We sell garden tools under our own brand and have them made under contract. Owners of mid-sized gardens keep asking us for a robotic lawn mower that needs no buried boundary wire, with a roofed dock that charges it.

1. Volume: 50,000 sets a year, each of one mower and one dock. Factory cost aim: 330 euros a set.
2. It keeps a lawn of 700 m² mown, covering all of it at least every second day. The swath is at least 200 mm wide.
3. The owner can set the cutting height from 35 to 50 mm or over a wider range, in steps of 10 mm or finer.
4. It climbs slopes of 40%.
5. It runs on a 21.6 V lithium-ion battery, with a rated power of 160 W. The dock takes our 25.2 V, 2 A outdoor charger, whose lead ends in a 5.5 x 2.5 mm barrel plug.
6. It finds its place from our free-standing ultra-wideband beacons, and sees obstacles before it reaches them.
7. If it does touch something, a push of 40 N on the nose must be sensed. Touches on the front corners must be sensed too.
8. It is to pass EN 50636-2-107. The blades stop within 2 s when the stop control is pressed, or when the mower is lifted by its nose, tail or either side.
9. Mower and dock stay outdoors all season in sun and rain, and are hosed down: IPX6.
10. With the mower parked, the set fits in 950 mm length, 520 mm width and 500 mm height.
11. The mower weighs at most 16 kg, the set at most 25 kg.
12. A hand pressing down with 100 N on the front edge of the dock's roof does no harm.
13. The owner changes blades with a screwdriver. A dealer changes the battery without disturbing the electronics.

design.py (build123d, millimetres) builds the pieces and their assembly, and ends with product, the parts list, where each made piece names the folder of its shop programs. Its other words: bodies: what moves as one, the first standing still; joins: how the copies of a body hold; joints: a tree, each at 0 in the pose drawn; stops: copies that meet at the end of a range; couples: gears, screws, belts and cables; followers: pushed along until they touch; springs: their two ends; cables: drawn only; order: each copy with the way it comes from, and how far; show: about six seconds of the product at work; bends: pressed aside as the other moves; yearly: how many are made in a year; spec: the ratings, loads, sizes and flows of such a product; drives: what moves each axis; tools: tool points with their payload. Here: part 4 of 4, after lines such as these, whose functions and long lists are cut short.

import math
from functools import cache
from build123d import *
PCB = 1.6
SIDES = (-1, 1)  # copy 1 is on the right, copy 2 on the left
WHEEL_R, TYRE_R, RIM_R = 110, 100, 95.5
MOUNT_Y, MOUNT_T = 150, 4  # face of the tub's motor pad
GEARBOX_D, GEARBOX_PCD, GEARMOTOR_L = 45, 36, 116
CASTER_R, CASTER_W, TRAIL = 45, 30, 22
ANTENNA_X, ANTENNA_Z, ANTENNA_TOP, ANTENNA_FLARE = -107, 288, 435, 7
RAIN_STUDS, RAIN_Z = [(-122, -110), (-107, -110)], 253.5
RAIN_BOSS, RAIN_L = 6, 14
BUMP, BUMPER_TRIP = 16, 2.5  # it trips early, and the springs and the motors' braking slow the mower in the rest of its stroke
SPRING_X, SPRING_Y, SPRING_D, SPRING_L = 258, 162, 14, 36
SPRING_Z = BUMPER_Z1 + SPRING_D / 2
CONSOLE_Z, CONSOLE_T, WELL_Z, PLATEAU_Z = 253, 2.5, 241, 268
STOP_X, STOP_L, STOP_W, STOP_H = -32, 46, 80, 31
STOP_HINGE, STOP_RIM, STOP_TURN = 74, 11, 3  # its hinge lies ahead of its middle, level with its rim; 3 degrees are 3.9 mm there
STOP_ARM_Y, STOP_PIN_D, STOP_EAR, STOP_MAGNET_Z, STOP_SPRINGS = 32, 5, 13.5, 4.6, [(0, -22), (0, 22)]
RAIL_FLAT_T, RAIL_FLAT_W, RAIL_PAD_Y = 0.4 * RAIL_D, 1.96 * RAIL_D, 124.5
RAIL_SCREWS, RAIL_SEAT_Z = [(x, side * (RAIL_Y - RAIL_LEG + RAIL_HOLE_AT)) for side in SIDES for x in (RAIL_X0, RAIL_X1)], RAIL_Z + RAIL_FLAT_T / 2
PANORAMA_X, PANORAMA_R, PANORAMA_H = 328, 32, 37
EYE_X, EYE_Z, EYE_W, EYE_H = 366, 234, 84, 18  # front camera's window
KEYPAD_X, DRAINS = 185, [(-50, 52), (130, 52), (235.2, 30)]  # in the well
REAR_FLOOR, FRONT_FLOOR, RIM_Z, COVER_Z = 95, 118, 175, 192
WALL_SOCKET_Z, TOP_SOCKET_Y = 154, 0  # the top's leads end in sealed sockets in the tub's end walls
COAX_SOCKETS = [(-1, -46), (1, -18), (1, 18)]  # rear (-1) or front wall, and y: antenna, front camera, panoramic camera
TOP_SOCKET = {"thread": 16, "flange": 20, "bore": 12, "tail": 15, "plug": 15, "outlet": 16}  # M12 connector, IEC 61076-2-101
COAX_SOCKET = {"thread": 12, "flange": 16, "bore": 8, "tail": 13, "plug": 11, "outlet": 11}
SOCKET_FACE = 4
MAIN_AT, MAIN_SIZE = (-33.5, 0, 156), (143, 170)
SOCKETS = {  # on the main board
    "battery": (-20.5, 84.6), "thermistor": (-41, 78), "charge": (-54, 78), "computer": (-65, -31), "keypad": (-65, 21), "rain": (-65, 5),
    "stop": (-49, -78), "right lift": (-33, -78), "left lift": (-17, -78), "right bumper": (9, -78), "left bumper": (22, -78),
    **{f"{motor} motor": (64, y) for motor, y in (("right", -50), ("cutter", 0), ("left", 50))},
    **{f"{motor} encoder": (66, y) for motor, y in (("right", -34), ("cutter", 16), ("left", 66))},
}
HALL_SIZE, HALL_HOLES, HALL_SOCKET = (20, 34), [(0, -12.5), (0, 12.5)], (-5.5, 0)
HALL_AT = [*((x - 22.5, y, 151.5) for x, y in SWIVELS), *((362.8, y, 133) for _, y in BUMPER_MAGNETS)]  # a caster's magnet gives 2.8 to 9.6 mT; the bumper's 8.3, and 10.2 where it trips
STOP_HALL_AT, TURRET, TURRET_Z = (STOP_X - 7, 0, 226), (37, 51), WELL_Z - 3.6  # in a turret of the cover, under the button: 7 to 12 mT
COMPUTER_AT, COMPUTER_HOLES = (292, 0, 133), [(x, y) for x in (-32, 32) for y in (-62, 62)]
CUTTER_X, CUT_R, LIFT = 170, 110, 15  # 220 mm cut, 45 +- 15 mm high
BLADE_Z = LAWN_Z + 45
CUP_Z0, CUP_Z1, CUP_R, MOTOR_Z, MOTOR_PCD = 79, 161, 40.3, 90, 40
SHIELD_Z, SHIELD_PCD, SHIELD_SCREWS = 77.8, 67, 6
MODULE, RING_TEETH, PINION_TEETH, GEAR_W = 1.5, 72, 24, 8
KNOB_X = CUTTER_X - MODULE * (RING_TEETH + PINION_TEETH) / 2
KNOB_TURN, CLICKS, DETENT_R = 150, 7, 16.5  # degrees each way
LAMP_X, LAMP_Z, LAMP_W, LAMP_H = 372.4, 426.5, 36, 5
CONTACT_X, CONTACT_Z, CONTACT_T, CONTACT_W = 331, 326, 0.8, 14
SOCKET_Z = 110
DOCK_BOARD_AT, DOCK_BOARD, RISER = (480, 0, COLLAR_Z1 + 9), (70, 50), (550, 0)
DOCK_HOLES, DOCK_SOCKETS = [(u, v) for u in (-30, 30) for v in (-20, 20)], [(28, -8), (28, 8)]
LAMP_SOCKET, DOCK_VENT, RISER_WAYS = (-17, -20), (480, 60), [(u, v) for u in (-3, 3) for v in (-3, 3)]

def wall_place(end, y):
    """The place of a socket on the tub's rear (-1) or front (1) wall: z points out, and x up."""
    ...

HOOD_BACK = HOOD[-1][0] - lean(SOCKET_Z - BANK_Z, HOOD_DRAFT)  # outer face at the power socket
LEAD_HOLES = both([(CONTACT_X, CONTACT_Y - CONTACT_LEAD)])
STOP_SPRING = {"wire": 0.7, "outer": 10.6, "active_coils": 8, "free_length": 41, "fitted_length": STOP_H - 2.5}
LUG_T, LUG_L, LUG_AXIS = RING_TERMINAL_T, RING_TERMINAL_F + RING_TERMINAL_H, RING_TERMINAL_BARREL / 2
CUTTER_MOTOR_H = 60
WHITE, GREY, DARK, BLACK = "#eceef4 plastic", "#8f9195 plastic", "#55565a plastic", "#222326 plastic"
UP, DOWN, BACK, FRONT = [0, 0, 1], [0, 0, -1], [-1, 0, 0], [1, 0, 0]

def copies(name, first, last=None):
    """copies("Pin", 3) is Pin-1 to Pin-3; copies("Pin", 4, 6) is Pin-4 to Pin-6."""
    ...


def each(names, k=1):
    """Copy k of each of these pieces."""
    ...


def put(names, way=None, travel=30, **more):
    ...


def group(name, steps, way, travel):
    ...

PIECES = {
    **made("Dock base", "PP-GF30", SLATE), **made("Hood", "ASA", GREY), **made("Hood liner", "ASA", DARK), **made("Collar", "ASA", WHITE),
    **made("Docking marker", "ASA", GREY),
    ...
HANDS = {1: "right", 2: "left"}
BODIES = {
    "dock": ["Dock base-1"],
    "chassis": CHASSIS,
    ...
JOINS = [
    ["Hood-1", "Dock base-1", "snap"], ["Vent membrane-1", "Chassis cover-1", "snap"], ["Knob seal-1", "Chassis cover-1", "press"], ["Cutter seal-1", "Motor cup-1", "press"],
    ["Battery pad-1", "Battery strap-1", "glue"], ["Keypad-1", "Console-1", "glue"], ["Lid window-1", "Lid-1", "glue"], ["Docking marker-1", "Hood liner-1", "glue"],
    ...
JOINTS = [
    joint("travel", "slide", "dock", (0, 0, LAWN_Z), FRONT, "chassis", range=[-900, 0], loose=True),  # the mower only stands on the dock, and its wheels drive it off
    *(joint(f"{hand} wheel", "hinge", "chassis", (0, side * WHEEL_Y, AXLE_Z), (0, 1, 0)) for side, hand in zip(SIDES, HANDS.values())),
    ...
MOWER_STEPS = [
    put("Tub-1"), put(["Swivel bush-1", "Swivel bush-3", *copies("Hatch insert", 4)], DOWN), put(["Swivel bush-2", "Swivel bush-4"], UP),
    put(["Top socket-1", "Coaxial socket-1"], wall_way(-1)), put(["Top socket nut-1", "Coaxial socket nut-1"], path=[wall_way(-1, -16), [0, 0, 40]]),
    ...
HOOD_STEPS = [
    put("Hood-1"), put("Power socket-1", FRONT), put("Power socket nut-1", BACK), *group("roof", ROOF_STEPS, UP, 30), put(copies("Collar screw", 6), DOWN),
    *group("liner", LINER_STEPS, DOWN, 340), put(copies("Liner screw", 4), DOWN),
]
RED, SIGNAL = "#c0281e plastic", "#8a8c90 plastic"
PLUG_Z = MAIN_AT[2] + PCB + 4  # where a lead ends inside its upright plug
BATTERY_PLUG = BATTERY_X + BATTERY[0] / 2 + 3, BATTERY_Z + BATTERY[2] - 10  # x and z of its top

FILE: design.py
def lead(d, finish, *corners, body="chassis", riding=0):
    """A cable along straight runs, bent at a little over three diameters. Its first "riding" corners move with the cutter."""
    points = [Vector(corner) for corner in corners]
    ways = [(q - p).normalized() for p, q in zip(points, points[1:])]
    through = [(0, points[0], ways[0])]
    for k, (a, b) in enumerate(zip(ways, ways[1:]), 1):
        reach = 3.3 * d * math.tan(math.radians(a.get_angle(b) / 2))
        through += [(k, points[k] - a * reach, a), (k, points[k] + b * reach, b)]
    through.append((len(ways), points[-1], ways[-1]))
    return {"d": d, "finish": finish, "through": [["height" if k < riding else body, [round(v, 2) for v in at], [round(v, 3) for v in way]] for k, at, way in through]}


def socket(name, pin_x=0.0, pin_y=0.0):
    """Where a socket of the main board lies in the mower, seen from above."""
    return MAIN_AT[0] + SOCKETS[name][0] + pin_x, SOCKETS[name][1] + pin_y


def into(name, z, pin_x=0.0, pin_y=0.0):
    """The last two corners of a lead that comes at height z and drops into its socket."""
    return (*socket(name, pin_x, pin_y), z), (*socket(name, pin_x, pin_y), PLUG_Z)


def at_wall(end, y, size, inside, u=0.0, v=0.0):
    """Where a lead meets a wall socket: on its tail inside the tub, or at the outlet of its plug. u and v set it off the middle."""
    return tuple((wall_place(end, y) * (Pos(u, v, -size["tail"]) if inside else Pos(size["plug"], v, SOCKET_FACE + size["outlet"] + u))).position)


def from_top_socket(u, v, z):
    """The first corners of a lead inside the tub, which rises to z behind the main board."""
    x, y, start = at_wall(-1, TOP_SOCKET_Y, TOP_SOCKET, True, u, v)
    return (x, y, start), (x + 11 - u / 2, y, start), (x + 11 - u / 2, y, z)


def to_plug(z, end=-1, y=TOP_SOCKET_Y, size=TOP_SOCKET, u=0.0, v=0.0):
    """The last two corners of a lead of the top, which comes at height z and drops into its plug."""
    outlet = at_wall(end, y, size, False, u, v)
    return (*outlet[:2], z), outlet


def hall_plug(k, z):
    x, y, _ = [*HALL_AT, STOP_HALL_AT][k]
    return x + HALL_SOCKET[0], y, z


def wheel_leads(side, hand):
    end = side * (MOUNT_Y - GEARMOTOR_L)
    return [lead(4, BLACK, (8, end, 130), (8, side * 19, 130), (44, side * 19, 130), (44, side * 19, 176), *into(f"{hand} motor", 176)),
            lead(3, SIGNAL, (-8, end, 136), (-8, side * 10, 136), (48.5, side * 10, 136), (48.5, side * 10, 172), *into(f"{hand} encoder", 172))]


def cutter_lead(d, finish, y, name):
    """It loops over the tower, with slack for the height setting."""
    x, top = CUTTER_X + 20, MOTOR_Z + CUTTER_MOTOR_H
    return lead(d, finish, (x, y, top), (x, y, 186), (CUTTER_X - 50, y, 183.2), (KNOB_X - 20, y, 176), *into(name, 176), riding=2)

def battery_lead(finish, y, lane, pin_x):
    """It leaves the plug upward, so it passes the bay beside the pack. Its bight lets the battery come out of the hatch, where it is unplugged."""
    (x, mouth), z = socket("battery", pin_x), 149
    return lead(3, finish, (BATTERY_PLUG[0], y, BATTERY_PLUG[1]), (BATTERY_PLUG[0], y, z), (lane, y + 22, z), (lane, 128, z), (x, 128, PLUG_Z - 1.4), (x, mouth - 10, PLUG_Z - 1.4))


def charge_leads(side, finish):
    """Rail to plug, and socket to main board."""
    (x, y), z = RAIL_SCREWS[side + 1], RAIL_SEAT_Z - RAIL_FLAT_T - LUG_AXIS
    x -= LUG_L
    return [lead(2.5, finish, (x + 6, y, z), (x - 20, y, z), (x - 20, side * 84, 228), (x - 50, side * 76, 204), (-110, side * 70, 204), *to_plug(204, v=3 * side)),
            lead(2.5, finish, *from_top_socket(-2, 2 * side, 174 + 1.5 * side), *into("charge", 174 + 1.5 * side, -1.98 * side))]


def rain_leads(stud, side):
    """Electrode to plug, and socket to main board."""
    (x, y), z = stud, RAIN_Z - RAIN_BOSS - LUG_AXIS
    return [lead(1.5, SIGNAL, (x, y + LUG_L - 6, z), (x, y + LUG_L + 16, z), (x, y + LUG_L + 16, 214 + side), *to_plug(214 + side, u=3, v=side)),
            lead(1.5, SIGNAL, *from_top_socket(3, 3.5 + side, 170), *into("rain", 170, 0, -side))]


def camera_leads(k, *corners):
    """From its camera over the cover's front edge to coaxial plug k + 1, and from that socket to the computer."""
    (end, y), z = COAX_SOCKETS[k], COVER_Z + 2
    tail, (x, _, top) = at_wall(end, y, COAX_SOCKET, True), COMPUTER_AT
    return [lead(3, BLACK, *corners, (corners[-1][0], y, z), *to_plug(z, end, y, COAX_SOCKET)),
            lead(3, BLACK, tail, (345, y, tail[2]), (345, y, 176), (x + 6, y / 5, 176), (x + 6, y / 5, top + 22))]


def antenna_leads():
    """Antenna to coaxial plug 1, and from that socket to the computer."""
    (end, y), (x, _, top) = COAX_SOCKETS[0], COMPUTER_AT
    tail = at_wall(end, y, COAX_SOCKET, True)
    return [lead(2.5, BLACK, (ANTENNA_X, 0, ANTENNA_Z - 13), (ANTENNA_X, 0, 226), *to_plug(222, end, y, COAX_SOCKET)),
            lead(2.5, BLACK, tail, (-113, y, tail[2]), (-113, y, 178), (-60, 60, 178), (235, 60, 178), (x - 28, 6, 178), (x - 28, 6, top + 22))]


def dock_leads(side, finish):
    """Socket to dock board, and dock board to one contact."""
    (x, y), (u, v) = RISER, LEAD_HOLES[side > 0]
    inlet, outlet = ((DOCK_BOARD_AT[0] + a, b - side * 1.98) for a, b in DOCK_SOCKETS)
    plug = DOCK_BOARD_AT[2] + PCB + 4
    return [lead(2.5, finish, (HOOD_BACK - 17, side * 3.5, SOCKET_Z), (x + 3, side * 3, SOCKET_Z), (x + 3, side * 3, 434 - side * 1.5), (*inlet, 434 - side * 1.5), (*inlet, plug), body="dock"),
            lead(2.5, finish, (*outlet, plug), (*outlet, 428), (x - 3, side * 3, 428), (x - 3, side * 3, 380), (368, side * 20, 380), (u, v, 380), (u, v, CONTACT_Z - CONTACT_T / 2), body="dock")]


# Rails, and the cables that they feed. No lead passes the sealed chassis: those of the top end in four sealed plugs, which go into its end walls once the top is on.
# A grey or motor cable is drawn as one jacket round its two to six cores
#   25.2 V 2 A   mains charger > power socket > dock board (3 A fuse, switch) > leaf contacts > rails > top plug (two pins a pole) > main board (3 A fuse, diode, shunt, switch); 0.75 mm2
#                the controller charges only between 0 and 45 C in the pack and ends at 0.2 A; the dock then feeds the 5 V rail alone
#   3.3 V 0.2 A  step-down converter on the dock board > its UWB module and the status lamp
#   21.6 V 14 A  peak: battery > 2.5 mm2 pair > main board (20 A fuse, 16 A relay) > nine half bridges; a thermistor lead beside it
#   5 V 2 A      step-down converter on the main board, latched on by the keypad's power key or the dock > vision computer (and its two cameras, over their coaxial leads), keypad, motor Hall sensors
#   3.3 V 0.2 A  regulator on the main board > controller, tilt sensor, both stop channels, five Hall boards, rain electrodes
#   each wheel motor, 2.8 A peak: three BTN8982 half bridges, 3 x 0.5 mm2; its Hall sensors: five cores to the controller
#   cutter motor, 8.3 A peak: three BTN8982 half bridges, 3 x 0.75 mm2; its Hall sensors and thermistor: six cores to the controller, which lowers its current from 80 C
#   stop button, both casters hanging, or a tilt over 35 degrees: two Hall channels > two flip-flops, which only the START key sets again. Either one opens the relay and
#                turns all nine low sides on, whatever the controller does, which shorts the windings: the disc stops within 1 s
#   lift (2) and bumper (2): two Hall channels each, on four cores with their supply > controller; antenna: coaxial lead > vision computer
CABLES = [
    battery_lead(RED, 26, -26, -2.5), battery_lead(BLACK, 32, -29.5, 2.5),
    lead(2, SIGNAL, (BATTERY_PLUG[0], 39, BATTERY_PLUG[1]), (BATTERY_PLUG[0], 39, 146), (-44, 60, 146), (-44, 120, 146), (-74.5, 120, 171), *into("thermistor", 171)),
    *(cable for side, hand in zip(SIDES, HANDS.values()) for cable in wheel_leads(side, hand)),
    cutter_lead(4, BLACK, -14, "cutter motor"), cutter_lead(3, SIGNAL, 14, "cutter encoder"),
    *charge_leads(-1, BLACK), *charge_leads(1, RED),
    lead(4, BLACK, *reversed(into("computer", 176)), (-70, -92, 176), (235, -92, 176), (COMPUTER_AT[0] - 28, -6, 176), (COMPUTER_AT[0] - 28, -6, COMPUTER_AT[2] + 22)),
    *camera_leads(1, (EYE_X - 21, -18, EYE_Z), (322, -18, EYE_Z)), *camera_leads(2, (PANORAMA_X, 0, PLATEAU_Z), (PANORAMA_X, 0, 244), (322, 18, 222)),
    *antenna_leads(),
    lead(3, SIGNAL, (KEYPAD_X, 0, WELL_Z), (KEYPAD_X, 0, 222), (150, 62, 220), (-100, 62, 210), *to_plug(210, u=-3)),
    lead(3, SIGNAL, *from_top_socket(0, 0, 176), *into("keypad", 176)),
    *rain_leads(RAIN_STUDS[0], 1), *rain_leads(RAIN_STUDS[1], -1),
    lead(3, SIGNAL, hall_plug(4, STOP_HALL_AT[2] - 4), hall_plug(4, 172.5), (0, -30, 172.5), (-30, -55, 172.5), *into("stop", 172.5)),  # its bight lets the cover lift
    lead(3, SIGNAL, hall_plug(0, HALL_AT[0][2] + PCB + 4), hall_plug(0, 172), (280, -112, 172), (socket("right lift")[0], -112, 172), *into("right lift", 172)),
    lead(3, SIGNAL, hall_plug(1, HALL_AT[1][2] + PCB + 4), hall_plug(1, 168), (318, -101, 168), (socket("left lift")[0], -101, 172), *into("left lift", 172)),
    lead(3, SIGNAL, hall_plug(2, HALL_AT[2][2] + PCB + 4), hall_plug(2, 177), (300, socket("right bumper")[1], 177), *into("right bumper", 177)),
    lead(3, SIGNAL, hall_plug(3, HALL_AT[3][2] + PCB + 4), hall_plug(3, 173), (366, socket("left bumper")[1], 173), *into("left bumper", 173)),
    *dock_leads(-1, BLACK), *dock_leads(1, RED),
    lead(2, SIGNAL, *((DOCK_BOARD_AT[0] + LAMP_SOCKET[0], LAMP_SOCKET[1], z) for z in (DOCK_BOARD_AT[2] + PCB + 4, 430)), (410, 0, LAMP_Z), (LAMP_X + 5, 0, LAMP_Z), body="dock"),
]


def rolled(x):
    """The mower x from its docked place, with each wheel turned as far as that takes."""
    return {"travel": x, **{f"{hand} {wheel}": round(math.degrees(x / r)) for hand in HANDS.values() for wheel, r in (("wheel", WHEEL_R), ("caster", CASTER_R))}}


product = {
    "name": "Robotic lawn mower with hooded charging dock",
    "yearly": 50000,
    "pieces": PIECES,
    "bodies": BODIES,
    "joins": JOINS,
    "joints": JOINTS,
    "drives": [  # the speeds are those at the battery's 21.6 V: 0.52 m/s, and 2500 rpm
        *({"joint": f"{hand} wheel", "by": each("Gear motor, Wheel shaft", k), "rated": 4, "peak": 8, "speed": 270} for k, hand in HANDS.items()),
        {"joint": "cutter", "by": each("Cutter motor, Cutter shaft"), "rated": 0.3, "peak": 0.6, "speed": 15000},
    ],
    "tools": [{"on": "Cutting disc-1", "at": [CUTTER_X, 0, BLADE_Z], "payload_kg": 0}],  # it carries no load
    "stops": [
        *({"joint": "knob", "at": at, "between": ["Height knob-1", "Console-1"]} for at in (-KNOB_TURN, KNOB_TURN)),
        *({"joint": "bumper", "at": at, "between": ["Bumper-1", "Tub-1"]} for at in (-BUMP, 0)),
        *({"joint": "lid", "at": at, "between": ["Lid-1", "Console-1"]} for at in (0, 96)),
        {"joint": "stop button", "at": -STOP_TURN, "between": ["Stop button-1", "Console-1"]},
        {"joint": "stop button", "at": 0, "between": ["Stop button-1", "Deck-1"]},
    ],
    "couples": [{"follows": "cam ring", "drive": "knob", "ratio": -PINION_TEETH / RING_TEETH, "between": ["Cam ring-1", "Pinion-1"]}],
    "followers": [
        {"joint": "height", "between": ["Motor cup-1", "Cam ring-1"], "toward": -1},
        {"joint": "detent", "between": ["Detent ball-1", "Height knob-1"], "toward": 1},
    ],
    "springs": [
        *({"copy": f"Bumper spring-{k}", "from": ["chassis", [SPRING_X, side * SPRING_Y, SPRING_Z]], "to": ["bumper", [SPRING_X + SPRING_L, side * SPRING_Y, SPRING_Z]]} for k, side in zip(HANDS, SIDES)),
        *({"copy": f"Stop spring-{k}", "from": ["chassis", [STOP_X + x, y, WELL_Z]], "to": ["stop button", [STOP_X + x, y, WELL_Z + STOP_SPRING["fitted_length"]]]} for k, (x, y) in zip(HANDS, STOP_SPRINGS)),
        {"copy": "Bellows-1", "from": ["chassis", [CUTTER_X, 0, FRONT_FLOOR]], "to": ["height", [CUTTER_X, 0, SHIELD_Z]]},
    ],
    "bends": [*([f"Leaf contact-{k}", f"Charging rail-{k}"] for k in HANDS), ["Brush bristles-1", "Panoramic camera-1"]],
    "cables": CABLES,
    "order": [put("Dock base-1"), *group("hood", HOOD_STEPS, UP, 60), put(copies("Hood screw", 2), FRONT), *group("mower", MOWER_STEPS, BACK, 700)],
    "show": [
        {"move": {**rolled(-110), "right swivel.turn": 180, "left swivel.turn": -180}, "seconds": 0.6},
        {"move": rolled(-900), "seconds": 1.6},
        {"move": {"lid": 96}, "seconds": 0.5},
        {"move": {"knob": -KNOB_TURN}, "seconds": 0.7},
        {"move": {"lid": 0}, "seconds": 0.4},
        {"move": {**rolled(-560), "right swivel.turn": 0, "left swivel.turn": 0, "cutter": 2160}, "seconds": 1.7},
        {"move": rolled(0), "seconds": 1.4},
    ],
    "spec": {"grams": 21400, "size": [None, 460, 445], "volts": 21.6, "watts": 160, "ip": 6},  # about 14 kg of mower and 7.4 kg of dock; IPX6
}
